**Kick-off: tracked through-wall radar robot**

Police tactical units and rescue teams want to know whether anyone is moving or breathing behind a wall before they go near it. We will supply them with a tracked robot whose arm holds a flat radar panel up to the wall. We expect to sell 25 a year, direct to the teams.

**Radar.** The radar group supplies the transceiver (96 x 120 x 24 mm, 12 V, 6 W). It also fixes the layout of two flat antennas, each 180 x 300 x 0.8 mm. They sit side by side at 220 mm centres, about 11 mm in front of a metal sheet, with no metal ahead of them. Allow 3 kg for the complete radar head, plus 0.5 kg of payload.

**Scanning.** Hold the panel upright with its middle anywhere from 0.55 to 1.25 m above the floor. Its face must reach at least 200 mm ahead of the tracks, because rubble lies at the foot of walls. It must aim 90 degrees to either side while the vehicle stands still.

**Travel.** Folded, at most 1.10 m long, 0.55 m wide and 1.0 m high. Two people lift it from a van: 35 kg at most. It drives at 0.8 m/s or more, clears 30 mm debris, and survives a drop off a 100 mm kerb. It holds on a 25 degree slope without power.

**Supply.** 25.6 V nominal, to suit the teams' chargers; 450 W rated; 3 hours of mixed use.

**Control and safety.** The operator stands 100 m away and sees by camera. Losing power must not let the arm fall. A stop button on the vehicle must cut the motors.

**Environment.** Rain and dust, IP54.

**Cost.** Build cost up to 15,000 euros without the radar electronics, and no more than 5,000 euros of tooling in all. Processes and suppliers are open.

## Design

**What the wall and the van ask for**

1. **Load cases.** I estimate 26 kg, but size the drives for the 35 kg limit.
   - A 25 degree slope asks 35 x 9.81 x sin 25° x 0.0805 m / 2 = 5.8 N m at each track.
   - The head and payload, 3.5 kg at up to 0.94 m from the elbow, make 32 N m there. The link itself adds about 14.
   - For the kerb I take 1.3 kN on one wheel, an assumption to be tested.

**Getting a panel high, forward and home again**

2. **A two-link arm.**
   - A single-stage mast that lifts the panel's middle to 1.25 m is taller than the 1.0 m travel limit.
   - One link, pivoted near the nose, has to be about 1.0 m long. Folded level, it makes the robot 1.14 m long before the panel is added.
   - Links of 477 and 805 mm between pivots fold to about 0.97 m over everything.

3. **A screw actuator at the shoulder, a worm at the elbow.**
   - The shoulder swings 100 degrees, which a push rod can cover: its lever is 76 mm at the folded end and 38 at the other.
   - The elbow swings 160 degrees. There a rod's lever would fall to about a sixth of its crank, so a worm gear drives it.
   - The shoulder's Tr14 x 3 screw is about 38% efficient. Below 50% it locks itself, so it needs no brake.
   - The elbow motor has a spring brake, so its hold doesn't depend on friction in the worm.

4. **Need against drive, axis by axis.**

| Axis | Needs | Has |
|---|---|---|
| Tracks | 5.8 N m each on the slope | 8 rated, 16 peak; brake 0.3 x 30 = 9 |
| Yaw | 3.5 kg at 0.46 m on the 25° slope: 6.7 N m | 3.5 x 54/18 x 0.95 = 10 |
| Shoulder, folded | about 87 N m, an estimate | 1,660 N x 76 mm = 126 |
| Shoulder, far end | about 57 N m, an estimate | 1,660 N x 38 mm = 63 |
| Elbow | 46 N m | 4.5 x 40 x 0.31 = 56 |
| Wrist | 3.5 kg at 0.14 m: 4.8 N m | 226 N x 44 mm = 10 at worst |

   The shoulder screw's angular contact bearings have a static rating of 2.6 kN, against 2.0 kN at the driver's current limit.

5. **Gears that slip before they break.** A kerb drop shakes the panel on a long lever.
   - The elbow's bronze rim sits on its hub in a tolerance ring that slips at 80 N m, above the motor's 70 N m peak. The yaw gear slips at 20 N m.
   - The angle sensors sit on the arm's side of both rings, so position isn't lost.

6. **Plate links.** The upper link is two 3 mm sides of 6061, 52 mm deep at mid-beam. At 80 N m, 80,000 / (6 x 52² / 6) = 30 MPa, or about 45 with the screw holes. The lower link has 4 mm sides, thinned to 1.5 in their pockets.

**A hull that fits between two tracks**

7. **Motors in opposite corners.** Each track motor with brake and encoder is 163 mm long. Two end to end need 326 mm, but the hull is 264 wide inside. So one drives the right rear wheel and the other the left front.

8. **Axle cartridges.** Each wheel turns on a hollow 7075 axle in two double-row 3804 bearings. The wheel overhangs them: 1.3 kN x 44.9 / 15.4 = 3.8 kN on the outer bearing, against 4.8 static. The idlers slide 8 mm to tension the track.

9. **Battery from below, electronics from above.** The pack stands on its own hatch, so changing it disturbs nothing else. It holds 25.6 V x 12.8 Ah = 328 Wh, or 109 W over 3 hours. Electronics, radar and cameras take about 23 W of that.

10. **A slip ring under the turntable.** A cable loop would have to wind through 340 degrees in a 24 mm bore. With a 28-way slip ring, yaw twists no cable. Beyond it, one 8 mm harness runs in clips outside the links, with a free loop at each joint. Every branch ends in a plug.

**A panel the radar can see through**

11. **Sandwich.** The 1 mm aluminium reflector is also the rear skin. A 12 mm foam core holds the antennas 11.2 mm in front of it, and a 1 mm ABS sheet covers them. The rim is ABS too, and the cover is bonded to it.

**Made without tools**

12. **The cost aim decides the processes.** A cast or moulded hull would use up the 5,000 euros of tooling on its own. At 25 a year I use these instead:
   - **Hull, deck, radio box:** 5052 sheet, laser cut, bent and welded. Large bends replace corner seams; clinch nuts give thin sheet its threads.
   - **Links, cheeks, turntable:** 6061 plate, laser cut, then milled, bored and drilled. Flat parts with screwed webs need no welding jig.
   - **Axles, housings, pins, most actuator parts:** turned, with diameters stepped from the ends.
   - **Wheels, skids:** HDPE, turned or routed.
   - **Radar mount:** printed PA12, because its screw wells and slanted walls would need a costly mould.
   - **Bought:** tracks, motors, worm set, lead screws, bearings, seals, slip ring, sensors, cameras, battery, contactor and radio.

**Assembly**

1. Weld and coat the hull. Press together four axle cartridges and bolt them in.
2. Fit inner wheel halves, sprockets and tracks, then close and tension.
3. Lower the electronics in on their plate.
4. Build turret and radio box on the deck. Plug in its leads while it stands on the service props above the hull, then screw it down.
5. Raise the battery on its hatch.
6. Build both actuators and the elbow gear on the bench. Pin the arm together from the base outward.
7. Hang the head, clip on the harness, join the plugs and zero the sensors.

**Service:** the battery needs eight screws under the belly. The electronics in the hull need the deck lifted with the arm on it, which is slow. Hands at the leads could be crushed, so a kit in the box, not in the model yet, is to prop deck and arm up there:
   - Four M4 rods go through the deck's corner holes into the rails. Two people lift, each with one hand on a handle and one on the arm. A third slips a slit aluminium sleeve, 12 mm thick and 120 long, round each rod from outside.
   - Nuts clamp the deck down on the sleeves, and nobody reaches in before they are tight. A 200 N push at the top of the arm, 0.82 m above the rails, then pulls 200 x 0.82 / 0.254 / 2 = 323 N on each rod of a side. An M4 rod bears over 2 kN, so the deck can't topple off the hull.
   - The whole robot tips sooner: its tracks' outer edges are 0.225 m from the middle, and the arm's top is then 0.98 m above the floor, so 26 x 9.81 x 0.225 / 0.98 = 59 N is enough. One of the lifters therefore holds the arm for as long as anyone's hands are inside.

**Check against the brief**

- **Volume, 25 a year:** met; no process needs a larger batch.
- **Radar layout:** met; 220 mm centres, 11.2 mm to the reflector. No metal lies ahead: cover and rim are ABS, and the rim's screws end 9 mm from the reflector.
- **Head 3 kg plus 0.5 kg:** met by calculation. The shoulder's far end has only a tenth in hand at rated torque, but 2,020 N x 38 mm = 77 N m at the driver's limit.
- **Panel height:** met; upright at 0.49 m when folded, and up to 1.40 m at its middle.
- **Reach ahead of the tracks:** met; about 330 mm at 1.25 m (shoulder turned 60 degrees from folded, elbow 94), 290 folded.
- **Aim:** met; 170 degrees each way.
- **Folded size:** met; about 0.97 x 0.46 x 0.86 m.
- **Mass:** met at the estimated 26 kg, with a handle at each end; to be weighed.
- **Speed:** met; 115 rpm on a 161 mm pitch circle is 0.97 m/s.
- **Debris:** met; 38.8 mm under the hatch screws.
- **Slope:** met. At the full 35 kg each track needs 5.8 N m. Brakes of 0.2 N m would hold 6, which leaves almost no margin, and a runaway could hurt someone. So the motors have 0.3 N m brakes: 0.3 x 30 = 9 N m, 1.5 times the need. Downhill, the harder stop could throw the robot over its nose, so the controller limits its speed there; the limit has to be worked out, then tested.
- **Kerb:** not met yet. A landing on an edge between the wheels would overload the plastic skids. They need an aluminium core, sized for that load together with their posts and the hull walls behind, at some cost in weight. Landing on the wheels isn't shown either: 26 x 9.81 x 0.1 / 4 = 6.4 J on each needs 2 x 6.4 / 1.3 = 10 mm of give to stay at 1.3 kN, and the track's rubber is 8 thick. That load has to be worked out, the axle bearings sized for it, and the drop tested.
- **25.6 V:** met. **450 W:** met by a cap in the controller. The planetary motors are rated at 385 W together, but draw more than they deliver, and the main switch's breaker allows 30 A. Beside 23 W of electronics only 42 W is left for losses, too little, so the controller caps the lasting draw at 450 / 25.6 = 17.6 A and slows the motors, which is to be tested.
- **Sight by camera:** met; one camera on the nose, one on the mast.
- **3 hours, 100 m range, IP54:** to be tested. IP5X lets no 1 mm wire in, so the open drains of the actuators (2 mm) and radar mount (3 mm) first need breather plugs.
- **Arm holds without power:** met by self-locking screws and the elbow brake. After a hard shock the elbow may sink a few degrees and drive back.
- **Stop button:** met; it opens the motor contactor and shuts the brakes by wire.
- **Cost:** not costed, neither build nor tooling. Sheet and plate parts, bought drives and the printed mount serve it. Both need quotes before release; the track may need a mould.

Still open: stretched level over the nose, the arm would tip the robot, so the controller has to bar that pose, and be proved to do so. Skid turns on asphalt take up to an estimated 7.4 of the 8 N m rated torque, which is too close for an estimate. The torque has to be measured at 35 kg; if it passes 8, the motors need a lower gear, for which the speed has a fifth to spare.

**Still to be drawn**

The loads of landing on an edge and on the wheels have to be worked out first, then the skids' core, the posts, the hull walls and the axle bearings that carry them. The breather plugs and the service kit are to be drawn too. The model that follows still has the plain plastic skids and open drains, which holds up its release.

design.py (build123d, millimetres) builds the pieces and their assembly, and ends with product, the parts list, where each made piece names the folder of its shop programs. Its other words: bodies: what moves as one, the first standing still; joins: how the copies of a body hold; joints: a tree, each at 0 in the pose drawn; loops: pins that close a linkage; couples: gears, screws, belts and cables; rolls: how it runs on the floor; cables: drawn only; order: each copy with the way it comes from, and how far; show: about six seconds of the product at work; along: threaded on before the wire is fixed; yearly: how many are made in a year; spec: the ratings, loads, sizes and flows of such a product; drives: what moves each axis; tools: tool points with their payload. Part 1 of 6:

FILE: design.py
"""Tracked through-wall radar robot: hull on two tracks, turntable, two-link arm, tilting radar head.

x is the robot's right, y forward, z up; the origin lies on the floor, midway between the four wheels.
"""
import math
from collections import namedtuple
from functools import cache
from types import SimpleNamespace as Sizes

from build123d import *


# ---- Running gear
WHEELBASE, WHEEL_D, CARCASS, TREAD = 430, 156, 5, 3
AXLE_Z = WHEEL_D / 2 + CARCASS + TREAD
TRACK_X, TRACK_W, GROOVE_W = 187.5, 75, 12
TEETH, RUN_LUGS = 20, 17  # lugs round a wheel and along one run: both give a pitch of 25.3 at the cords
LUG_W, LUG_BASE, LUG_R, LUG_H, LUG_PLAY = 12, 12, 3.2, 8, 0.5
SPROCKET_W, HALF_W, WHEEL_WEB, WHEEL_RIM = 14, 28, 5, 4
WHEEL_HOLES, WHEEL_HOLE_D, WHEEL_HOLE_R = 8, 30, 49
WHEEL_BOLT_R, WHEEL_BORE = 25, 22
WHEEL_SLEEVE = (5.3, 8, SPROCKET_W + 2 * WHEEL_WEB)  # round each screw: the sleeves take its pull, and drive the plastic
GUARD_L, GUARD_H, GUARD_T, GUARD_X = 210, 100, 1.5, 200  # the white plate between the wheels
POST_Y, POST_Z, POST_D, POST_FOOT_D, POST_FOOT = 80, 30, 12, 16, 32
SKID_L, SKID_T, SKID_Z = 236, 12, 8.5

# ---- Axle cartridge, along x from the middle of the robot
HOUSING_X, HOUSING_END, HOUSING_D, HOUSING_FLATS, SPIGOT_D, FLANGE_D, FLANGE_T = 131.5, 168.5, 58, 44, 57, 88, 5
FLANGE_BOLTS = [(u * 22, v * 31) for u in (-1, 1) for v in (-1, 1)]
AXLE_BEARING, AXLE_BEARING_X = (20, 32, 10), (137.6, 153)  # 3804: a drop from a kerb, 1.3 kN on the wheel, puts 3.8 kN on the outer one
AXLE_SEAL, AXLE_SEAL_X = (22, 32, 5), 163.5
AXLE_X, HUB_D, HUB_T, HUB_END, CAP_BORE = 135, 62, 6, 203, 16
KEY_W, KEY_L, KEY_X = 4, 20, 140  # DIN 6885 A
NUT_PLATE_D, NUT_LUG_R, NUT_PLATE_T = 72, 6.5, 8
TENSION, TENSION_Y, TENSION_BOLT = 8, 160, 12  # the idler's travel, and its block on the outside of the wall
TENSION_BLOCK, TENSION_OUT, TENSION_SCREW = (12, 36, 16), 9, 45

# ---- Hull
HULL_X, WALL_T, BELLY_T, SKIN_T = 135, 3, 2, 2.5
HULL_IN = HULL_X - WALL_T
YAW_Y = 120  # the turret stands this far ahead of the middle
HULL_END, FLOOR_Z, NOSE_Z, DECK_END, WALL_TOP = 272, 44, 103, 205, 156.5
DECK_Z = WALL_TOP + SKIN_T
BELLY_R, DECK_R = 15, 6
RAIL_W, RAIL_H, RAIL_L, DECK_PITCH = 10, 8, 380, 70
DECK_BOLT_Y = [(k - 2.5) * DECK_PITCH for k in range(6)]
SLOPE_ANGLE = math.degrees(math.atan2(WALL_TOP - NOSE_Z, HULL_END - DECK_END))
BAIL_D, BAIL_W, BAIL_DROP, BAIL_R, BAIL_END, BAIL_UP, BAIL_H = 10, 104, 42, 15, 95, 56, 8  # carrying handle on the rear slope
BLOCK_X, BLOCK_W, BLOCK_L, BLOCK_H, BLOCK_BOLT = 81, 32, 30, 16, 10.5
SWITCH_AT, CHARGE_AT = (-110, 52), (-100, 81)
SOCKET_PLATE, SLOPE_PAD, SLOPE_PAD_AT = (58, 38, 1), (46, 10, 3), (22, 76)  # round the charge socket; a rubber strip above the rear handle
NOSE_CAMERA_AT = (60, 81)
PANEL_HOLE = 16.2  # GX16 sockets and 16 mm stop button

# ---- Inside the hull
BATTERY, BATTERY_Y = (170, 115, 78), -105
OPENING, HATCH_LAP, GASKET_T, SPACER_T = (182, 127), 20, 1.5, 1  # the battery alone comes out below, on its hatch
HATCH_BOLT_X, HATCH_BOLT_Y = (-50, 50), (-35, 35)
HATCH_TOP = FLOOR_Z - SPACER_T
CRADLE_H, CRADLE_WALL, CRADLE_FLOOR, CRADLE_LEDGE = 15, 2, 1.5, 14
LINER, LINER_SQUEEZE = (96, 13, 3), 1  # foam on all four sides of the pack, which may be 2 over size
BOSS_D, BOSS_H, BOSS_X, BOSS_Y = 12, 10, 101, (-15, 155)
TRAY_W, TRAY_Y, TRAY_T = 220, (-177, 168), 2
BOARD, BOARD_Y, BOARD_BOLTS, STANDOFF_H = (150, 90, 1.6), 112, (140, 80), 8
TRAY_WINDOWS = [(0, BOARD_Y, 120, 76), (-52, 10, 54, 56), (68, 28, 40, 30), (-92, 95, 22, 92), (92, 95, 22, 92)]  # middle and size
TRAY_Z = FLOOR_Z + BELLY_T + BOSS_H + TRAY_T
STRAP_W, STRAP_T, STRAP_X, STRAP_PLAY, PAD_T, PAD_SQUEEZE = 40, 2, 109, 3, 6, 2
PLUGS = {"supply": (-56, -36), "driver": (-37, -38), "coil": (-23, -38), "stop": (-7, -38), "processor": (17, -38), "12 V": (38, -38), "tilt": (54, -38),
         "arm motors": (-14, 14), "arm ends": (12, 14), "arm angles": (9, 1), "head": (11, -12),
         "yaw motor": (-56, 36), "yaw reader": (-38, 38), "rear brake": (-23, 38), "front brake": (-10, 38), "camera": (56, 38), "pack": (66, -27)}
DRIVER = Sizes(size=(76, 70, 26), at=(-52, 10), bolts=[(u * 33, v * 30) for u in (-1, 1) for v in (-1, 1)])
CONTACTOR = Sizes(size=(30, 52, 36), at=(14, 10), bolts=[(0, -21), (0, 21)])
FUSE = Sizes(size=(56, 20, 22), at=(64, -22), bolts=[(-23, 0), (23, 0)])
CONVERTER = Sizes(size=(64, 40, 20), at=(68, 28), bolts=[(-27, 0), (27, 0)])
TILT_SENSOR = Sizes(size=(40, 24, 14), at=(11, 52), bolts=[(-16, 0), (16, 0)])
PROCESSOR = Sizes(size=(100, 72, 22), at=(-38, -58), bolts=[(-45, 0), (45, 0)])
RADIO = Sizes(size=(50, 84, 16), at=(58, -64), bolts=[(0, -37), (0, 37)])
MODULE_FOOT = 3

# ---- Arm base and radio box
BASE_X, BASE_Y, BAR_T, BAR_H, BASE_T = 100, (-10, 212), 8, 40, 8
BASE_Z = DECK_Z + BAR_H
SIDE_BOLT_Y, END_BOLT_X, END_BAR_Y = (-90, 0, 90), (-40, 40), (BASE_Y[0] + BAR_T / 2, 196)
BASE_POCKETS, BASE_POCKET_DEEP = [(0, -88, 168, 60), (-69, 8, 30, 116), (69, 8, 30, 116)], 6  # from the yaw axis: middle and size
VENT, VENT_Y = Sizes(hole=6, panel=BASE_T - BASE_POCKET_DEEP, od=11, head=2.5), 18  # the dark button behind the turntable lets the sealed hull breathe
TABLE_X, TABLE_Y, TABLE_T, TABLE_GAP = 76, (-80, 88), 6, 3.5
TABLE_POCKET_X, TABLE_POCKET, TABLE_POCKET_DEEP = 59, (26, 158), 4
DECK_WINDOWS = [(57, 96, 54, 176), (-34, 170, 104, 32), (-34, 22, 104, 32), (*PROCESSOR.at, 72, 56), (*RADIO.at, 36, 56)]  # under the arm base and the radio box: middle and size
TABLE_Z = BASE_Z + BASE_T + TABLE_GAP
BAR_POCKET_H, BAR_POCKET_DEEP, BAR_RIB = 30, 6, 14
YAW_BEARING = Sizes(bore=35, od=95, width=15, pitch=66, roller=6, inner=45, outer=83, sink=4.4)
YAW_SEAL, YAW_BORE, YAW_PILOT = (55, 72, 8), 24, 4
YAW_COLLAR_D, YAW_COLLAR_H, BAR_DOWEL_L, DOWEL_D, DOWEL_DEEP = 101, 2, 12, 4, 7  # a collar centres the bearing, and dowels lead from it to the deck
YAW_STOP_R = 54  # two screw heads in the gap under the turntable meet at 172.5 degrees each way
YAW_MODULE, YAW_TEETH, PINION_TEETH, YAW_FACE, YAW_GEAR_Z, BACKLASH = 1.5, 54, 18, 12, 167, 0.15
SLIP_RING, CARRIER_BORE, CARRIER_FLANGE, CARRIER_SINK = (60, 62, YAW_FACE), 30, 2, 7  # the gear slips on its carrier at 20 N m
PINION_Y = YAW_Y - YAW_MODULE * (YAW_TEETH + PINION_TEETH) / 2
PINION_Z, PINION_HUB, PINION_HUB_H = DECK_Z + 0.5, 20, 7
YAW_MOTOR = Sizes(box=(58, 40, 33), end=18, d=31.5, can=52, shaft=8, flat=7, out=15, boss=13, deep=6, bolts=[(u, v) for u in (-35, 13) for v in (-15, 15)])
YAW_RING, READER_X, READER_PORT_X = (56, 76, 2), -36, -62
CARRIER_Z = YAW_GEAR_Z - CARRIER_FLANGE - YAW_RING[2]
BOX_T, BOX_X, BOX_REAR, BOX_CORNER, BOX_TOP, BOX_SEAM, BOX_SKIRT, BOX_R = 1.5, 98, -168, 24, 213, 180, -148, 1.5
BOX_EAVES, BOX_GASKET_T, BOX_GASKET_W, BOX_SQUEEZE = 3, 3, 8, 1  # the cover overhangs the wall, and presses a gasket on its edge
BOX_BOLT_Y, BOX_BOLT_Z = (-30, -128), 192
STOP_AT, SOCKETS = (-14, 190), [(-56, 198), (-56, 174), (30, 182), (56, 182)]
CLEAT, CLEAT_X, CLEAT_Y, AERIAL, AERIAL_Y = (26, 22, 4), 74, -22, (46, 16, 5), -95
DECK_PORT, GLAND_AT = (10, -118), (-90, -189)
DECK_GROMMET, DECK_GLAND = Sizes(hole=20, bore=14, panel=3, od=24, lip=2), Sizes(thread=12, pitch=1.5, across=15, high=16, bore=6.2)
CAPSULE = Sizes(d=22, length=48, flange=44.5, flange_t=2.5, pcd=35, rotor=8, stub=12)  # the slip ring under the turret
# The arm's grommets and seals are slit, and each hole passes the plugs of its lead
HARNESS_GROMMET, LINK_GROMMET = Sizes(hole=YAW_BORE, bore=8, panel=3, od=28, lip=1), Sizes(hole=20, bore=14, panel=1.5, od=24, lip=2)
LEAD_GROMMET, LEAD_SEAL = Sizes(hole=16, bore=5, panel=2, od=19, lip=1), Sizes(hole=8, bore=3, length=4)
LEAD_PLUG, SMALL_PLUG, HEAD_PLUG = (5, 14.5, 13, 60), (3, 7.5, 6.5, 30), (8, 14.5, 13, 60)  # in-line plug and socket: diameters of lead, ring and body, and length

# ---- Arm. In a link, u runs along its beam from its own pivot and v is up.
SHOULDER_AT, LOWER_RISE, ELBOW_UV = (158, 304), 5.5, (476, 37)
UPPER_RISE, WRIST_UV, HEAD_LEAN = 16, (805, 24), 3
YAW_RANGE, SHOULDER_RANGE, ELBOW_RANGE, WRIST_RANGE = (-170, 170), (-3, 97), (-21, 139), (-50, 40)
PIN_D, SMALL_PIN_D, BUSH_D, BUSH_FLANGE, BUSH_LIP, BUSH_GRIP = 12, 8, 14, 20, 1, 0.06
SIDE_GAP = BUSH_LIP + 0.25  # between the plates of a pivot
UPPER_IN, UPPER_T, UPPER_TOP, UPPER_BOTTOM, UPPER_END_R = 25, 3, 67, 15, 20
CHEEK_T, CHEEK_BOLT_Y, ROD_PIN_AT = 8, (70, 105, 145, 180), (100, 238)
CHEEK = [(190, TABLE_Z + TABLE_T), (190, 330, 24), (135, 330, 24), (60, 272, 10), (60, TABLE_Z + TABLE_T)]
CHEEK_DOWEL_Y, CHEEK_PORT = (84, 162), (168, 254)  # two dowels in each foot; the harness leaves through the right cheek
CHEEK_POCKET, CHEEK_POCKET_DEEP = [(67, 252), (148, 252), (148, 280), (138, 290), (138, 324), (67, 269)], 5.5  # in the inner faces
LOWER_IN, LOWER_T, WEB_T, TRUNNION_UV = UPPER_IN + UPPER_T + SIDE_GAP, 4, 8, (426, -14)
KEEPER_R, KEEPER_NOTCH = 10, 6  # a screw's head stands in a notch of the trunnion pin's head
CHEEK_X = LOWER_IN + LOWER_T + SIDE_GAP
LOWER_TOP, WEB_SET = 25, 2  # webs stand back from the edges of the sides
LOWER_SIDE = [(-25, LOWER_TOP, 22), (-25, -25, 22), (255, -25, 40), (300, -55, 30), (512, -28, 5), (512, 78, 5), (400, 78, 15), (365, LOWER_TOP, 20)]
LOWER_WEB, LOWER_WEB_BOLTS, LOWER_SLOTS, SLOT_W = (22, 335), (40, 105, 172, 250, 324), ((85, 152), (192, 313)), 36
LOWER_POCKETS, LOWER_POCKET_DEEP = ([(35, 10), (35, -17), (255, -17), (255, 10)], [(265, LOWER_TOP - 10), (265, -21), (303, -45), (380, -35), (380, LOWER_TOP - 10)]), 2.5  # in the inner faces
ELBOW_STOPS, STOP_D, STOP_H = ((395, 7), (444, -18)), 12, 6  # inside both sides: the upper link meets them just past the ends of its range
SHOULDER_HUB_D, SHOULDER_HUB_BOLT, HUB_WAIST = 38, 14, (26, 28)
LOWER_WEB_V, UPPER_WEB_V, ELBOW_DECK_V, WRIST_DECK_V = LOWER_TOP - WEB_SET - WEB_T, UPPER_BOTTOM + WEB_SET, UPPER_TOP - WEB_T, UPPER_TOP - WEB_SET - WEB_T
UPPER_WEB, UPPER_WEB_BOLTS, UPPER_SLOTS = (215, 720), (230, 350, 470, 590, 705), ((245, 335), (365, 455), (485, 575), (605, 690))
ELBOW_DECK, ELBOW_DECK_BOLTS = (50, 115), (60, 105)
WRIST_DECK, WRIST_DECK_BOLTS, WRIST_DECK_SLOTS = (473, 620), (482, 520, 608), ((532, 596),)
HARNESS_D, HARNESS_SLOT, CLIPS = 8, (106, 37, 60, 16), ((384, 50), (560, 50), (735, 36))
# From the turret the harness runs along the outside of the right sides, in clips on spacers, with a free loop at each joint
LOWER_CLIPS, RISER_CLIPS, CLIP_SPACER = ((130, -10), (150, -10), (260, -10), (400, -24)), (9, 20), (3.2, 8, 4)  # the last two lead it up to the elbow's axis
LINK_PORT, UPPER_PORT = (322, 2), (100, 34)  # the shoulder actuator's leads come out at the first; the harness crosses the upper link at the second
SHOULDER_PLUG_UV, ELBOW_PLUG_UV, PLUG_GRIP = (396, 9), (436, 38), 13  # each motor's plug is held by a clip this far from its middle
HEAD_PLUG_UV, PLUG_CLIP = (650, 43), (637, 43)  # a larger clip holds the head's socket
SENSOR_D, SENSOR_H, SENSOR_BOLT, SENSOR_SINK = 32, 12, 12.5, 3

# ---- Elbow gear. In its case, a runs along the worm and b is up from the elbow's axis.
# A matched worm set of size 40: at 55 N m its flanks bear 395 MPa by DIN 3996, where CuSn12Ni may have 520.
WORM_TILT, WORM_MODULE, WHEEL_TEETH, WORM_D, WORM_L, WORM_PLAY, WHEEL_CROWN = 5, 1.5, 40, 20, 28, 0.15, 0.3
WORM_B, WORM_LEAD = (WORM_D + WORM_MODULE * WHEEL_TEETH) / 2, math.pi * WORM_MODULE
WORM_BEARING, WORM_SEAT, WORM_NECK, WORM_END = (12, 32, 10), 22, 16, 58  # 7201, face to face
WORM_TAIL = WORM_BEARING[0] - 0.01  # the rear journal slides by hand into its bearing, which lies in a blind seat; the worm's thrust holds the ring to its shoulder
WORM_SHIM = (22, 30, 0.5)  # DIN 988, picked from 0.1 to 1 mm so that the cap leaves the bearings no end play
WORM_SEAL, CAP_RECESS, CASE_GASKET_T = (8, 16, 5), 2, 0.5
CASE_R, CASE_TOP, CASE_ROOM, CAP_T, CAP_BOLT = 38, 62, 33.5, 5, 15.5
LID, LID_T, LID_BOLTS = (-28, 55), 1.5, [(u * 24, v * 10) for u in (-1, 1) for v in (-1, 1)]  # the white top of the elbow
FLUTE, FLUTE_B, FLUTE_PITCH = (42, 11, 1.5), 28, 15  # three flutes in the dark rear face leave two upright ribs
CASE_BOLTS, CASE_DOWELS, CASE_DOWEL_L = [(u * a, b) for u in (-1, 1) for a, b in ((27, 53), (32, 20))], [(-29, 30), (29, 30)], 10
ELBOW_D, ELBOW_BUSH_D, ELBOW_BUSH_FLANGE, ELBOW_FLANGE, ELBOW_FLANGE_T, ELBOW_BOLT_R = 20, 33, 38, 44, 4, 16
ELBOW_KEY = Sizes(w=6, length=45, shaft=3.5, hub=2.8)  # DIN 6885 A, with the depths of its keyways
WHEEL_FACE, WHEEL_OUTSIDE, WHEEL_HUB_D, WHEEL_BOSS_D, WHEEL_END_PLAY = 16, 64.5, 30, 34, 0.1
# The rim slips on its hub at 80 N m: above the motor's 70, below the 95 that dents the flanks. A drop from a kerb lets the arm sink some 6 degrees,
# which the sensor on the hub reads, and the motor takes back.
WHEEL_SLIP_RING, WHEEL_FLANGE_D, WHEEL_COLLAR = (40, 42, 12), 48, 4.5
RING_SENSOR_D, RING_SENSOR_T, RING_SENSOR_BOLT, COLLAR_D, COLLAR_X, COLLAR_L = 56, 8, 24, 40, -13.4, 6.8
MOTOR_TUBE, MOTOR_TUBE_W, MOTOR_TUBE_T, MOTOR_PLATE_T, END_PLUG, END_CAP_T = (235, 467), 50, 2, 8, 18, 3
END_POCKET = [(-20, -18, 6), (0, -18, 5.5), (0, -11, 1), (19, -11, 6)]  # one half: wide for the grommet, narrow between the screws
TUBE_BOLTS = ((MOTOR_TUBE[0] + MOTOR_PLATE_T / 2 + 4, -15), (MOTOR_TUBE[1] - END_PLUG / 2, -4))
SHAFT_GAP = 0.5  # between two shafts in a coupling

# ---- Gear motors: d, lengths of gearbox, can, brake and encoder, shaft, pilot and bolt circle, the flying lead and how far off the axis it leaves the end
TRACK_MOTOR = Sizes(d=56, gear=50, can=72, brake=25, encoder=16, shaft=12, flat=None, out=32, boss=32, boss_h=3, pcd=44, m=5, deep=11, lead=6, outlet=11)
SHOULDER_MOTOR = Sizes(d=36, gear=33, can=57, brake=0, encoder=10, shaft=8, flat=7, out=20, boss=22, boss_h=2.5, pcd=28, m=3, deep=7, lead=5, outlet=11)
ELBOW_MOTOR = Sizes(**{**vars(SHOULDER_MOTOR), "gear": 46, "brake": 20, "outlet": 10})
WRIST_MOTOR = Sizes(d=28, gear=20, can=38, brake=0, encoder=0, shaft=6, flat=5.5, out=16, boss=16, boss_h=2, pcd=22, m=3, deep=6, lead=3, outlet=11)

# ---- Screw actuators, along z from the rear pin
SHOULDER = Sizes(name="Shoulder", square=True, outside=45, inside=41, tube=(-14, 335), m=4, motor=SHOULDER_MOTOR, face=120, plate=8, coupling=(18, 130, 19), set_m=4, lock_d=18,
                 bearing=(10, 26, 8), seat_grip=0.02, block=(154, 19), screw_d=14, lead=3, limit_angle=0, screw_end=332, nut=175, nut_d=26, nut_t=8, piston=8, thread=18, thread_l=10,
                 rod_d=20, rod_bore=16, eye_d=22, eye=(16, 11), pin=PIN_D, plug=12, nose=16, closed=374, stroke=131, fit=0.8, piston_play=0.8, bell=37, wiper=(20, 28, 5), drains=(320,))
WRIST = Sizes(name="Wrist", square=False, outside=55, inside=51, tube=(12, 252), m=3, motor=WRIST_MOTOR, face=78, plate=6, coupling=(14, 85, 15), set_m=3, lock_d=13,
              bearing=(8, 16, 5), seat_grip=0.01, block=(105, 12), screw_d=10, lead=2, limit_angle=150, screw_end=246, nut=118, nut_d=20, nut_t=4, piston=5, thread=14, thread_l=8,
              rod_d=16, rod_bore=12, eye_d=16, eye=(13, 9), pin=SMALL_PIN_D, plug=12, nose=10, closed=279, stroke=110, fit=0.2, piston_play=0.5, bell=None, wiper=(16, 24, 5), drains=(25, 238))
# Square extrusion may be 0.7 narrow inside (EN 755-8), and its plugs allow for that; the round tube is drawn.
BELL_PILOT, ROD_PITCH, LOCK_T, LOCK_PITCH = 3, 1, 4, 0.75
TUBE_GAP, DRAIN_D = 1, 2  # a foam gasket is squeezed to this at each end of a tube; the holes underneath drain it, and let it breathe as the rod moves
TAIL_L, TAIL_FLANGE, TAIL_BOLT_Y, TAIL_CHANNEL_W, TAIL_CHANNEL_X = 24, 2, 15, 20, 9
LIMIT_SWITCH, LIMIT_MAGNET_T = (5, 7, 18), 2  # magnetic; each is slid until it trips just short of the stroke's end, and stuck down there
WRIST_PIVOT_UV, POST_T, POST_R, POST_BOLTS, FORK_D, FORK_END = (500, 141), 8, 7.5, (480, 493), 24, 8

# ---- Radar head, from the wrist's axis: y forward, z up
LEVER, KNUCKLE_X, KNUCKLE_Y, KNUCKLE_SLOT, KNUCKLE_FLOOR = 78, UPPER_IN - SIDE_GAP, 22, 16.6, 22
KNUCKLE = [(KNUCKLE_Y, -20), (KNUCKLE_Y, 92), (-12, 92, 12), (-12, 40, 20), (-20, 12, 12), (-20, -20, 18)]
KNUCKLE_BOLTS = [(u * 16, z) for u in (-1, 1) for z in (22, 60)]
WRIST_PLATE_T, WRIST_PLATE_X, MAST_X, MAST_TOP, CAMERA_Z = 5, 38, 26, 228, 202
WRIST_WINDOW = (22, 36)  # behind the knuckle
MOUNT_Y, MOUNT_Z, MOUNT_X, MOUNT_WALL, MOUNT_BACK = (KNUCKLE_Y + WRIST_PLATE_T, 122), (-100, 116), 76, 2.5, 4
MOUNT_BOLTS = [(u * 26, z) for u in (-1, 1) for z in (-86, 103)]
PANEL_BOLTS = [(u * 60, z) for u in (-1, 1) for z in (-90, 106)]
MOUNT_PORT, CAMERA_PORT = (-4, 72), (-24, 52)  # harness: height and depth from the panel; camera lead: x and depth
HARNESS_GLAND, CAMERA_GLAND = Sizes(thread=16, pitch=1.5, across=19, high=20, bore=HARNESS_D), Sizes(thread=8, pitch=1.25, across=11, high=13, bore=3)
MOUNT_GAP, MOUNT_LAND, MOUNT_LAND_T, MOUNT_FOOT_D, MOUNT_DRAINS = 1, 7, 3, 12, (6, 89)  # four feet leave this gap for the gasket; two holes drain the floor
FEED_GROMMET = Sizes(hole=10, bore=2.5, panel=1, od=13, lip=1)  # slit; its hole passes the line's SMA plug
PANEL_W, PANEL_H, PANEL_R, PANEL_TOP = 460, 520, 20, 122
PANEL_Z = PANEL_TOP - PANEL_H / 2
REFLECTOR_T, RIM_T, RIM_W, RADOME_T = 1, 12, 10, 1
RIM_BOLTS = [(x, u * (PANEL_H - RIM_W) / 2) for x in (-110, 110) for u in (-1, 1)] + [(u * (PANEL_W - RIM_W) / 2, z) for z in (-200, 0, 200) for u in (-1, 1)]
ANTENNA, ANTENNA_AT, FEED_Z, FEED_X, FEED_RUN = (180, 300, 0.8), (110, -90), 70, 25, 30
RADAR = Sizes(size=(96, 120, 24), at=(0, -10), bolts=[(u * 42, v * 54) for u in (-1, 1) for v in (-1, 1)])
CAMERA_D, CAMERA_THREAD, CAMERA_BACK, CAMERA_FRONT = 34, 28, 16, 26
CAMERA_BEZEL, GUARD_RING_D, GUARD_RING_H, GUARD_RING_FLOOR = 5, 40, 12, 1.5  # the nose camera lies in a ring that ends 17 behind the tracks' tips

# ---- Standard parts
PITCH = {3: 0.5, 4: 0.7, 5: 0.8, 8: 1.25}
CLEARANCE = {3: 3.4, 4: 4.5, 5: 5.5}
HEX_KEY = {3: 2.5, 4: 3, 5: 4, 8: 6}
CAP_HEAD = {3: 5.5, 4: 7, 5: 8.5}
CLINCH = {3: (4.2, 6.3, 1.5), 4: (5.4, 7.9, 2), 5: (6.4, 8.7, 2)}  # self-clinching nuts: hole, body, height
WASHER, LARGE_WASHER = (5.3, 10, 1), (5.3, 15, 1)  # ISO 7089 and ISO 7093 M5
CIRCLIP = {8: (7.6, 0.8, 1.5, 3.2), 12: (11.5, 1, 1.8, 3.3), 20: (19, 1.2, 2.6, 4), 40: (37.5, 1.75, 4.4, 6), 60: (57, 2, 5.8, 7.4)}  # DIN 471: groove, thickness, width, lug
RING_SPLIT = 0.32  # share of a ball bearing's section that its inner ring takes
LEAD_IN, BROACH_PLAY, REAM = 0.5, 0.03, 0.25  # a reamer takes this much on the diameter
DOWEL_SLOT = (5, DOWEL_D + 0.04)  # the second dowel of a pair stands in a slot that points at the first, so their distance may stray
EDGE_BREAK = 0.3  # the cut edges of the outer plates are chamfered this much or tumbled before they are coated, and are drawn square
SEAT_GRIP = 0.02  # a ball bearing's N7 seat is this much smaller than its outer ring
UP, DOWN, RIGHT, LEFT, FORE, AFT = (0, 0, 1), (0, 0, -1), (1, 0, 0), (-1, 0, 0), (0, 1, 0), (0, -1, 0)
LOW = (Align.CENTER, Align.CENTER, Align.MIN)
HIGH = (Align.CENTER, Align.CENTER, Align.MAX)


# =============================================================== Sketches and holes
def polar(r, angle):
    return r * math.cos(math.radians(angle)), r * math.sin(math.radians(angle))


def ring(r, count, start=0):
    return [polar(r, start + k * 360 / count) for k in range(count)]


def rotated(point, angle):
    return tuple(Vector(*point).rotate(Axis.Z, angle))[:2]


def wrapped(circles):
    """The face inside a line drawn tight, anticlockwise, round circles (x, y, r); a negative r is a hollow, 0 a corner."""
    runs = []
    for (x0, y0, r0), (x1, y1, r1) in zip(circles, circles[1:] + circles[:1]):
        span = Vector(x1 - x0, y1 - y0)
        along = span.normalized().rotate(Axis.Z, math.degrees(math.asin((r1 - r0) / -span.length)))
        out = Vector(along.Y, -along.X)
        runs.append((Vector(x0, y0) + out * r0, Vector(x1, y1) + out * r1, along))
    edges = []
    for (start, end, along), (following, _, _) in zip(runs, runs[1:] + runs[:1]):
        edges.append(Edge.make_line(start, end))
        if (following - end).length > 1e-6:
            edges.append(Edge.make_tangent_arc(end, along, following))
    return Face(Wire(edges))


def corner_circles(corners):
    """Corners (x, y) or (x, y, radius) as the circles that round them."""
    circles = []
    for before, corner, after in zip(corners[-1:] + corners[:-1], corners, corners[1:] + corners[:1]):
        at, r = Vector(*corner[:2]), corner[2] if len(corner) > 2 else 0
        a, b = (Vector(*before[:2]) - at).normalized(), (Vector(*after[:2]) - at).normalized()
        centre = at + (a + b).normalized() * (r / math.sin(math.radians(a.get_angle(b)) / 2)) if r else at
        circles.append((centre.X, centre.Y, math.copysign(r, b.cross(a).Z)))
    return circles


def outline(corners):
    """A polygon with rounded corners."""
    area = sum(a[0] * b[1] - b[0] * a[1] for a, b in zip(corners, corners[1:] + corners[:1]))
    return wrapped(corner_circles(corners if area > 0 else corners[::-1]))


def folded(line, thickness, radius):
    """The section of a bent sheet that lies to the left of a line."""
    points = [Vector(*p) for p in line]
    ways = [(b - a).normalized() for a, b in zip(points, points[1:])]
    near, far = [], []
    for point, before, after in zip(points, ways[:1] + ways, ways + ways[-1:]):
        turn, left = before.cross(after).Z, Vector(0, 0, 1).cross(before + after) / (1 + before.dot(after))
        radii = (0, 0) if abs(turn) < 1e-9 else (radius + thickness, radius) if turn > 0 else (radius, radius + thickness)
        near.append((point.X, point.Y, radii[0]))
        far.append((point.X + left.X * thickness, point.Y + left.Y * thickness, radii[1]))
    return outline(near + far[::-1])


def section(profile):
    """The half section (r, z) of a turned piece; a third number chamfers that corner."""
    points = []
    for before, corner, after in zip(profile[-1:] + profile[:-1], profile, profile[1:] + profile[:1]):
        at = Vector(corner[0], 0, corner[1])
        points += [at + (Vector(p[0], 0, p[1]) - at).normalized() * corner[2] for p in (before, after)] if len(corner) > 2 else [at]
    return Face(Wire.make_polygon(points))


def clip_groove(d, z):
    """The corners of a DIN 471 groove in a shaft of diameter d, from z upward."""
    groove, thickness = CIRCLIP[d][:2]
    return [(d / 2, z), (groove / 2, z), (groove / 2, z + thickness + 0.1), (d / 2, z + thickness + 0.1)]


def half_tooth(module, teeth, backlash, r):
    """Half the angle that an involute tooth of 20 degrees takes at radius r."""
    pitch = module * teeth / 2
    base = pitch * math.cos(math.radians(20))
    involute = lambda r: math.degrees(math.sqrt(max(r * r / base / base - 1, 0)) - math.acos(min(base / r, 1)))
    return 90 / teeth - math.degrees(backlash / 2 / pitch) + involute(pitch) - involute(r)


def gear_outline(module, teeth, backlash):
    """Involute teeth, the first on +x."""
    pitch = module * teeth / 2
    base, tip, root = pitch * math.cos(math.radians(20)), pitch + module, pitch - 1.25 * module
    foot, edges = max(base, root), []
    for k in range(teeth):
        at = lambda r, side, k=k: polar(r, k * 360 / teeth + side * half_tooth(module, teeth, backlash, r))
        for side in (-1, 1):
            edges.append(Edge.make_three_point_arc(at(foot, side), at((foot + tip) / 2, side), at(tip, side)))
            if foot > root:
                edges.append(Edge.make_line(at(root, side), at(foot, side)))
        edges.append(Edge.make_three_point_arc(at(tip, -1), at(tip, 0), at(tip, 1)))
        edges.append(Edge.make_three_point_arc(at(root, 1), polar(root, (k + 0.5) * 360 / teeth), at(root, -1, k + 1)))
    face = Face(Wire(edges))
    return face if face.normal_at().Z > 0 else -face


def flat_r(motor):
    """From the axis of a motor's shaft to its flat."""
    return motor.flat - motor.shaft / 2


def d_section(motor, play=0.0):
    """The section of a motor's shaft, or with play that of its broached bore; the flat is at +x."""
    with BuildSketch() as shape:
        Circle(motor.shaft / 2 - 0.01 + play)
        with Locations((flat_r(motor) + play, 0)):
            Rectangle(motor.shaft, motor.shaft, align=(Align.MIN, Align.CENTER), mode=Mode.SUBTRACT)
    return shape.face()


def d_mouth(motor, z, into):
    """The lead-in of a broached bore, from the axis outward; into is 1 where the bore runs upward from z."""
    r = motor.shaft / 2 + 0.3
    return [(0, z + into * r), (r, z)]


Bore = namedtuple("Bore", "kind at along d depth sink", defaults=[0])


def plain(at, along, d, depth):
    return Bore("plain", at, along, d, depth)


def clear(at, along, m, depth):
    return plain(at, along, CLEARANCE[m], depth)


def clinched(at, along, m, depth):
    """The hole of a self-clinching nut."""
    return plain(at, along, CLINCH[m][0], depth)


def sunk(at, along, m, depth):
    """A clearance hole, countersunk for ISO 10642."""
    return Bore("plain", at, along, CLEARANCE[m], depth, round(2.24 * m + 0.04, 1))


def reamed(at, along, d, depth):
    return Bore("reamed", at, along, d, depth, d + 2 * LEAD_IN)


def dowelled(at, along):
    """A blind reamed hole for a dowel; its core is drilled a little deeper."""
    return Bore("dowel", at, along, DOWEL_D, DOWEL_DEEP + LEAD_IN, DOWEL_D + 2 * LEAD_IN)


def tapped(at, along, m, depth):
    return Bore("tapped", at, along, m, depth)


def blind(at, along, m, depth):
    """A blind tapped hole; its core is drilled two pitches deeper."""
    return Bore("blind", at, along, m, depth)


def seat(at, along):
    """The place of a screw or tool that enters at a point, going along."""
    return Location(Plane(origin=at, z_dir=-Vector(along)))


def drill(holes):
    """Cuts a list of holes in the piece that is being built."""
    cutters = []
    for hole in holes:
        r = hole.d / 2
        profile = [(0, 0), (hole.sink / 2, 0), (r, r - hole.sink / 2)] if hole.sink else [(0, 0), (r, 0)]
        profile.append((r, -hole.depth))
        if hole.kind in ("blind", "dowel"):
            core, floor = (r - PITCH[hole.d] / 2, hole.depth + 2 * PITCH[hole.d]) if hole.kind == "blind" else (r - REAM / 2, hole.depth + LEAD_IN)
            profile += [(core, -hole.depth), (core, -floor), (0, -floor - 0.6 * core)]
        else:
            profile.append((0, -hole.depth))
        cutters.append(seat(hole.at, hole.along) * Solid.revolve(section(profile), 360, Axis.Z))
    add(cutters, mode=Mode.SUBTRACT)


def dowel_slots(places, angle):
    with BuildSketch() as slots:
        with Locations(*places):
            SlotOverall(*DOWEL_SLOT, rotation=angle)
    return slots.faces()


def mouths(face, slots):
    """The edges in which slots meet a face."""
    return [edge for slot in slots for edge in face.inner_wires().sort_by_distance(slot.center())[0].edges()]


def edge_holes(stations, half, z, depth=9.2):
    """M4 holes in both long edges of a web that lies along x."""
    return [blind((u, side * half, z), (0, -side, 0), 4, depth) for side in (-1, 1) for u in stations]


# =============================================================== Hull
# Walls and running gear are drawn as on the right side: x forward, y up, z outward. The left side is the same, turned about.
POSTS = [(u * POST_Y, AXLE_Z + v * POST_Z) for v in (-1, 1) for u in (-1, 1)]
TENSION_BOLTS = [(TENSION_Y, AXLE_Z + v * TENSION_BOLT) for v in (-1, 1)]
WALL_HOLES = ([clear((u - WHEELBASE / 2, v + AXLE_Z, WALL_T), DOWN, 5, WALL_T) for u, v in FLANGE_BOLTS]
              + [clear((*at, WALL_T), DOWN, 5, WALL_T) for at in POSTS] + [clear((*at, WALL_T), DOWN, 4, WALL_T) for at in TENSION_BOLTS])


def make_hull_wall():
    half = [(HULL_END, FLOOR_Z, BELLY_R + BELLY_T), (HULL_END, NOSE_Z), (DECK_END, WALL_TOP, DECK_R + 1)]
    with BuildPart() as wall:
        with BuildSketch():
            add(outline(half + [(-u, *rest) for u, *rest in half[::-1]]))
            with Locations((-WHEELBASE / 2, AXLE_Z)):
                Circle(SPIGOT_D / 2 + 0.15, mode=Mode.SUBTRACT)
            with Locations((WHEELBASE / 2, AXLE_Z)):  # the idler slides to tension the track
                SlotCenterToCenter(TENSION, SPIGOT_D + 0.3, mode=Mode.SUBTRACT)
                with Locations(*FLANGE_BOLTS):
                    SlotCenterToCenter(TENSION, CLEARANCE[5], mode=Mode.SUBTRACT)
        extrude(amount=WALL_T)
        drill(WALL_HOLES)
    return wall.part


BELLY_LINE = [(-HULL_END, NOSE_Z), (-HULL_END, FLOOR_Z), (HULL_END, FLOOR_Z), (HULL_END, NOSE_Z)]
HATCH_BOLTS = ([(u * (OPENING[0] + HATCH_LAP) / 2, BATTERY_Y + y) for u in (-1, 1) for y in HATCH_BOLT_Y]
               + [(x, BATTERY_Y + u * (OPENING[1] + HATCH_LAP) / 2) for u in (-1, 1) for x in HATCH_BOLT_X])
BELLY_HOLES = ([plain((CHARGE_AT[0], -HULL_END, CHARGE_AT[1]), FORE, PANEL_HOLE, BELLY_T), plain((NOSE_CAMERA_AT[0], HULL_END, NOSE_CAMERA_AT[1]), AFT, CAMERA_THREAD + 0.3, BELLY_T)]
               + [clinched((*at, FLOOR_Z), UP, 4, BELLY_T) for at in HATCH_BOLTS])


def make_belly():
    with BuildPart() as belly:
        with BuildSketch(Plane.YZ):
            add(folded(BELLY_LINE, BELLY_T, BELLY_R))
        extrude(amount=HULL_IN, both=True)
        with BuildSketch(Plane.XY.offset(FLOOR_Z)):
            with Locations((0, BATTERY_Y)):
                RectangleRounded(*OPENING, 6)
        extrude(amount=BELLY_T, mode=Mode.SUBTRACT)
        drill(BELLY_HOLES)
    return belly.part


def make_camera_guard():
    """Clamped under the nose camera's bezel: what meets it bears on the nose sheet, and not on the camera."""
    bore, room, r = CAMERA_THREAD / 2 + 0.15, CAMERA_D / 2 + 0.25, GUARD_RING_D / 2
    with BuildPart() as guard:
        revolve(section([(bore, 0), (r, 0), (r, GUARD_RING_H, 1), (room, GUARD_RING_H, LEAD_IN), (room, GUARD_RING_FLOOR), (bore, GUARD_RING_FLOOR)]), Axis.Z)
    return guard.part


def make_socket_plate():
    """Takes the scuffs of the charger's plug."""
    with BuildPart() as plate:
        with BuildSketch():
            RectangleRounded(*SOCKET_PLATE[:2], 3)
            Circle(PANEL_HOLE / 2, mode=Mode.SUBTRACT)
        extrude(amount=SOCKET_PLATE[2])
    return plate.part


HATCH_SIZE = [size + 2 * HATCH_LAP for size in OPENING]
HATCH_HOLES = [clear((*at, BELLY_T), DOWN, 4, BELLY_T) for at in HATCH_BOLTS]


def make_hatch():
    with BuildPart() as hatch:
        with BuildSketch():
            with Locations((0, BATTERY_Y)):
                RectangleRounded(*HATCH_SIZE, 12)
        extrude(amount=BELLY_T)
        drill(HATCH_HOLES)
    return hatch.part


def make_hatch_gasket():
    """Closed-cell foam. A washer sits in each of its holes, so that the screws squeeze it by a third and no further."""
    with BuildPart() as gasket:
        with BuildSketch():
            with Locations((0, BATTERY_Y)):
                RectangleRounded(*HATCH_SIZE, 12)
                RectangleRounded(*OPENING, 6, mode=Mode.SUBTRACT)
            with Locations(*HATCH_BOLTS):
                Circle(WASHER[1] / 2, mode=Mode.SUBTRACT)
        extrude(amount=GASKET_T)
    return gasket.part


RAIL_HOLES = [tapped((0, y, 0), DOWN, 4, RAIL_H) for y in DECK_BOLT_Y]


def make_deck_rail():
    with BuildPart() as rail:
        Box(RAIL_W, RAIL_L, RAIL_H, align=HIGH)
        drill(RAIL_HOLES)
    return rail.part


BOSS_HOLES = [tapped((0, 0, BOSS_H), DOWN, 4, BOSS_H)]


def make_floor_boss():
    with BuildPart() as boss:
        Cylinder(BOSS_D / 2, BOSS_H, align=LOW)
        chamfer(boss.edges().sort_by(Axis.Z)[-1], LEAD_IN)
        drill(BOSS_HOLES)
    return boss.part


SLOPE = Pos(0, -HULL_END, NOSE_Z) * Rot(SLOPE_ANGLE, 0, 0) * Pos(0, 0, SKIN_T)  # on the rear slope: y up it, z out of it
SLOPES = [SLOPE, Rot(0, 0, 180) * SLOPE]
BASE_MID = sum(BASE_Y) / 2
BASE_BOLTS = ([(u * (BASE_X - BAR_T / 2), BASE_MID + y) for u in (-1, 1) for y in SIDE_BOLT_Y]
              + [(x, y) for y in END_BAR_Y for x in END_BOLT_X])
DECK_BOLTS = [(u * (HULL_IN - RAIL_W / 2), y) for u in (-1, 1) for y in DECK_BOLT_Y]
BLOCK_BOLTS = [(u * BLOCK_X, BAIL_UP + v * BLOCK_BOLT) for u in (-1, 1) for v in (-1, 1)]
YAW_MOTOR_BOLTS = [(u, PINION_Y + v) for u, v in YAW_MOTOR.bolts]
READER_BOLTS = [(READER_X, YAW_Y + v * 22) for v in (-1, 1)]
CAPSULE_BOLTS = ring(CAPSULE.pcd / 2, 3, 90)
BASE_DOWELS = [(0, y) for y in END_BAR_Y]


def module_bolts(*modules):
    return [(m.at[0] + u, m.at[1] + v) for m in modules for u, v in m.bolts]


def slope_hole(slope, at, d):
    mouth = (slope * Pos(*at)).position
    return plain(tuple(mouth), tuple((slope * Pos(*at, -1)).position - mouth), d, SKIN_T)


DECK_NUTS, DECK_PORTS = module_bolts(PROCESSOR, RADIO) + READER_BOLTS, [DECK_PORT, (READER_PORT_X, YAW_Y)]
DECK_LINE = [(-HULL_END, NOSE_Z), (-DECK_END, WALL_TOP), (DECK_END, WALL_TOP), (HULL_END, NOSE_Z)]
# The yaw motor's boss and the arm base's dowels sit in holes of one jig, which holds the gears' centres within 0.2
DECK_FITS = [reamed((0, PINION_Y, WALL_TOP), UP, YAW_MOTOR.boss, SKIN_T)] + [reamed((*at, DECK_Z), DOWN, DOWEL_D, SKIN_T) for at in BASE_DOWELS]
DECK_HOLES = ([clear((*at, DECK_Z), DOWN, 4, SKIN_T) for at in DECK_BOLTS + BASE_BOLTS + YAW_MOTOR_BOLTS]
              + [clinched((*at, DECK_Z), DOWN, 3, SKIN_T) for at in DECK_NUTS] + [plain((*at, DECK_Z), DOWN, DECK_GROMMET.hole, SKIN_T) for at in DECK_PORTS]
              + [plain((*at, DECK_Z), DOWN, d, SKIN_T) for at, d in (((0, YAW_Y), YAW_BORE), (GLAND_AT, DECK_GLAND.thread + 0.2))] + [clinched((x, YAW_Y + y, DECK_Z), DOWN, 3, SKIN_T) for x, y in CAPSULE_BOLTS]
              + [slope_hole(slope, at, CLEARANCE[4]) for slope in SLOPES for at in BLOCK_BOLTS] + [slope_hole(SLOPE, SWITCH_AT, 12.2)] + DECK_FITS)


def make_deck():
    with BuildPart() as deck:
        with BuildSketch(Plane.YZ):
            add(folded(DECK_LINE, SKIN_T, DECK_R))
        extrude(amount=HULL_X, both=True)
        with BuildSketch(Plane.XY.offset(WALL_TOP)):
            for x, y, *size in DECK_WINDOWS:
                with Locations((x, y)):
                    RectangleRounded(*size, 8)
        extrude(amount=SKIN_T, mode=Mode.SUBTRACT)
        drill(DECK_HOLES)
    return deck.part


def make_handle():
    half = [(BAIL_END, 0), (BAIL_W / 2, 0), (BAIL_W / 2, -BAIL_DROP)]
    with BuildPart() as handle:
        with BuildLine() as path:
            FilletPolyline(*[(-u, v) for u, v in half], *half[::-1], radius=BAIL_R)
        with BuildSketch(Plane.YZ.offset(-BAIL_END)):
            Circle(BAIL_D / 2)
        sweep(path=path.wire())
    return handle.part


HANDLE_BLOCK_HOLES = [plain((-BLOCK_W / 2, 0, BAIL_H), RIGHT, BAIL_D + 1, BLOCK_W)] + [blind((0, v * BLOCK_BOLT, 0), UP, 4, 9) for v in (-1, 1)]


def make_handle_block():
    with BuildPart() as block:
        Box(BLOCK_W, BLOCK_L, BLOCK_H, align=LOW)
        drill(HANDLE_BLOCK_HOLES)
    return block.part


# =============================================================== Running gear
def lug_places():
    """Along the inside of the track, y pointing inward."""
    r, step = WHEEL_D / 2, WHEELBASE / RUN_LUGS
    half = [Pos(k * step - WHEELBASE / 2, -r) for k in range(RUN_LUGS)]
    half += [Pos(WHEELBASE / 2, 0) * Rot(0, 0, k * 360 / TEETH) * Pos(0, -r) for k in range(TEETH // 2)]
    return half + [Rot(0, 0, 180) * place for place in half]


def lug_outline(play=0.0):
    return wrapped([(LUG_BASE / 2 + play + 0.4, -1, 0), (0, LUG_H - LUG_R, LUG_R + play), (-LUG_BASE / 2 - play - 0.4, -1, 0)])


def make_track():
    """Bought, cured on endless aramid cords that hold its pitch; they lie in the middle of the carcass, and are left out"""
    with BuildPart() as track:
        with BuildSketch():
            SlotCenterToCenter(WHEELBASE, 2 * AXLE_Z)
            SlotCenterToCenter(WHEELBASE, WHEEL_D, mode=Mode.SUBTRACT)
            with Locations(*[place * Pos(0, -CARCASS) for place in lug_places()]):
                Rectangle(GROOVE_W, 2 * TREAD, align=(Align.CENTER, Align.MAX), mode=Mode.SUBTRACT)
        extrude(amount=TRACK_W / 2, both=True)
        with BuildSketch():
            with Locations(*lug_places()):
                add(lug_outline())
        extrude(amount=LUG_W / 2, both=True)
    return track.part


def wheel_holes(top):
    return [plain((*at, top), DOWN, WHEEL_SLEEVE[1] + 0.1, top) for at in ring(WHEEL_BOLT_R, 4)] + [plain((*at, top), DOWN, WHEEL_HOLE_D, top) for at in ring(WHEEL_HOLE_R, WHEEL_HOLES, 180 / WHEEL_HOLES)]


def make_wheel_half():
    rim, bore = WHEEL_D / 2, WHEEL_BORE / 2 + 0.05
    with BuildPart() as half:
        revolve(section([(bore, 0, LEAD_IN), (rim, 0, 1), (rim, HALF_W, 1), (rim - WHEEL_RIM, HALF_W, 1), (rim - WHEEL_RIM, WHEEL_WEB, 2), (bore, WHEEL_WEB, LEAD_IN)]), Axis.Z)
        drill(wheel_holes(WHEEL_WEB))
    return half.part


def make_sprocket():
    with BuildPart() as sprocket:
        with BuildSketch():
            Circle(WHEEL_D / 2)
            Circle(WHEEL_BORE / 2 + 0.05, mode=Mode.SUBTRACT)
            with Locations(*[Rot(0, 0, k * 360 / TEETH) * Pos(0, -WHEEL_D / 2) for k in range(TEETH)]):
                add(lug_outline(LUG_PLAY), mode=Mode.SUBTRACT)
        extrude(amount=SPROCKET_W)
        drill(wheel_holes(SPROCKET_W))
    return sprocket.part


MOTOR_BOLTS = ring(TRACK_MOTOR.pcd / 2, 4, 45)
HOUSING_L, HOUSING_SINK, HEAD_ROOM = HOUSING_END - HOUSING_X, 6, 9.5
HOUSING_HOLES = ([clear((*at, HULL_X + FLANGE_T - HOUSING_X), DOWN, 5, FLANGE_T) for at in FLANGE_BOLTS]
                 + [hole for at in MOTOR_BOLTS for hole in (clear((*at, HOUSING_L), DOWN, 5, HOUSING_L), Bore("flat", (*at, HOUSING_L), DOWN, HEAD_ROOM, HOUSING_SINK))])

def housing_section():
    wall, bore, rib = HULL_X - HOUSING_X, (AXLE_BEARING[1] - SEAT_GRIP) / 2, AXLE_BEARING[1] / 2 - 1.5
    first, second = AXLE_BEARING_X[0] + AXLE_BEARING[2] - HOUSING_X, AXLE_BEARING_X[1] - HOUSING_X
    return section([(bore, 0, LEAD_IN), (SPIGOT_D / 2, 0, LEAD_IN), (SPIGOT_D / 2, wall), (FLANGE_D / 2, wall, LEAD_IN), (FLANGE_D / 2, wall + FLANGE_T, LEAD_IN), (HOUSING_D / 2, wall + FLANGE_T),
                    (HOUSING_D / 2, HOUSING_L, LEAD_IN), (bore, HOUSING_L, 0.3), (bore, second), (rib, second), (rib, first), (bore, first)])


def make_axle_housing():
    """Its rear bore also centres the gear motor's 32 mm pilot. At an idler, the tension screw pushes on one of its flats."""
    with BuildPart() as housing:
        revolve(housing_section(), Axis.Z)
        with Locations((0, 0, HULL_X + FLANGE_T - HOUSING_X)):
            with PolarLocations(HOUSING_FLATS / 2, 4):
                Box(HOUSING_D, HOUSING_D, HOUSING_L, align=(Align.MIN, Align.CENTER, Align.MIN), mode=Mode.SUBTRACT)
        drill(HOUSING_HOLES)
    return housing.part


HUB_X = TRACK_X - SPROCKET_W / 2 - WHEEL_WEB
KEYWAY_TO, KEYWAY_END = TRACK_MOTOR.shaft / 2 + 1.8, HUB_X - HUB_T
AXLE_HOLES = [tapped((*at, HUB_X), DOWN, 5, HUB_T) for at in ring(WHEEL_BOLT_R, 4)] + [plain((*at, HUB_X), DOWN, HEAD_ROOM, HUB_T) for at in MOTOR_BOLTS]


def make_axle():
    """Hollow for the motor's keyed shaft; the plain holes in its flange let the motor's screws and their key through."""
    r, shoulder, bore = AXLE_BEARING[0] / 2, AXLE_BEARING_X[1] + AXLE_BEARING[2], TRACK_MOTOR.shaft / 2
    with BuildPart() as axle:
        revolve(section([(bore, AXLE_X, 0.3), (r, AXLE_X, 0.3), *clip_groove(AXLE_BEARING[0], AXLE_BEARING_X[0] - 1.3), (r, shoulder), (AXLE_SEAL[0] / 2, shoulder, 0.3), (AXLE_SEAL[0] / 2, KEYWAY_END),
                         (HUB_D / 2, KEYWAY_END, LEAD_IN), (HUB_D / 2, HUB_X, LEAD_IN), (WHEEL_BORE / 2, HUB_X), (WHEEL_BORE / 2, HUB_END, LEAD_IN), (CAP_BORE / 2, HUB_END, LEAD_IN), (CAP_BORE / 2, KEYWAY_END), (bore, KEYWAY_END)]), Axis.Z)
        with Locations((0, 0, AXLE_X)):
            Box(KEYWAY_TO, KEY_W, KEYWAY_END - AXLE_X, align=(Align.MIN, Align.CENTER, Align.MIN), mode=Mode.SUBTRACT)
        drill(AXLE_HOLES)
    return axle.part


NUT_PLATE_HOLES = [tapped((*at, NUT_PLATE_T), DOWN, 5, NUT_PLATE_T) for at in FLANGE_BOLTS]


def make_nut_plate():
    u, v = FLANGE_BOLTS[-1]
    half = [(0, 0, NUT_PLATE_D / 2), (u, v, NUT_LUG_R), (-u, v, NUT_LUG_R)]
    with BuildPart() as plate:
        with BuildSketch():
            add(wrapped(half + [(-x, -y, r) for x, y, r in half]))
            Circle(SPIGOT_D / 2 + 0.5, mode=Mode.SUBTRACT)
        extrude(amount=NUT_PLATE_T)
        drill(NUT_PLATE_HOLES)
    return plate.part


TENSION_HOLES = [tapped((-TENSION_BLOCK[0] / 2, 0, TENSION_OUT), RIGHT, 5, TENSION_BLOCK[0])] + [tapped((0, v * TENSION_BOLT, 0), UP, 4, TENSION_BLOCK[2]) for v in (-1, 1)]


def make_tension_block():
    with BuildPart() as block:
        Box(*TENSION_BLOCK, align=LOW)
        drill(TENSION_HOLES)
    return block.part


POST_L = GUARD_X - HULL_X
POST_HOLES = [blind((0, 0, 0), UP, 5, 11.5), blind((0, 0, POST_L), DOWN, 5, 11.5)]


def make_post():
    with BuildPart() as post:
        revolve(section([(0, 0), (POST_FOOT_D / 2, 0, LEAD_IN), (POST_FOOT_D / 2, POST_FOOT, LEAD_IN), (POST_D / 2, POST_FOOT), *clip_groove(POST_D, POST_FOOT + SKID_T), (POST_D / 2, POST_L, LEAD_IN), (0, POST_L)]), Axis.Z)
        drill(POST_HOLES)
    return post.part


SKID_HOLES = [plain((*at, SKID_T), DOWN, POST_D + 0.1, SKID_T) for at in POSTS[:2]]


def make_skid():
    half = [(SKID_L / 2 - 24, SKID_Z, 30), (SKID_L / 2, SKID_Z + 10, 5), (POST_Y + 12, AXLE_Z - POST_Z + 14, 10), (POST_Y - 14, AXLE_Z - POST_Z + 14, 10), (POST_Y - 28, SKID_Z + 22, 10)]
    with BuildPart() as skid:
        extrude(outline(half + [(-u, v, r) for u, v, r in half[::-1]]), SKID_T)
        drill(SKID_HOLES)
    return skid.part


GUARD_HOLES = [clear((u, v - AXLE_Z, GUARD_T), DOWN, 5, GUARD_T) for u, v in POSTS]


def make_side_plate():
    with BuildPart() as plate:
        with BuildSketch():
            RectangleRounded(GUARD_L, GUARD_H, 5)
        extrude(amount=GUARD_T)
        drill(GUARD_HOLES)
    return plate.part


# =============================================================== Inside the hull
BOARD_POSTS = [(u * BOARD_BOLTS[0] / 2, v * BOARD_BOLTS[1] / 2) for u in (-1, 1) for v in (-1, 1)]
TRAY_BOLTS, STRAP_BOLTS = ([(u * BOSS_X, y) for u in (-1, 1) for y in stations] for stations in (BOSS_Y, [BATTERY_Y]))
TRAY_MODULES = DRIVER, CONTACTOR, FUSE, CONVERTER, TILT_SENSOR
TRAY_NUTS = module_bolts(*TRAY_MODULES) + [(u, BOARD_Y + v) for u, v in BOARD_POSTS]
TRAY_HOLES = [clear((*at, 0), DOWN, 4, TRAY_T) for at in TRAY_BOLTS + STRAP_BOLTS] + [clinched((*at, 0), DOWN, 3, TRAY_T) for at in TRAY_NUTS]


def make_equipment_plate():
    with BuildPart() as plate:
        with BuildSketch():
            with Locations((0, sum(TRAY_Y) / 2)):
                RectangleRounded(TRAY_W, TRAY_Y[1] - TRAY_Y[0], 6)
            with Locations((0, BATTERY_Y)):  # the battery comes up through this window, 6 clear of every edge
                RectangleRounded(*OPENING, 6, mode=Mode.SUBTRACT)
            for x, y, *size in TRAY_WINDOWS:
                with Locations((x, y)):
                    RectangleRounded(*size, 8, mode=Mode.SUBTRACT)
        extrude(amount=-TRAY_T)
        drill(TRAY_HOLES)
    return plate.part


BATTERY_Z = HATCH_TOP + CRADLE_FLOOR
BATTERY_TOP = BATTERY_Z + BATTERY[2]
CRADLE_ROOM = [size + 2 * (LINER[2] - LINER_SQUEEZE) for size in BATTERY[:2]]
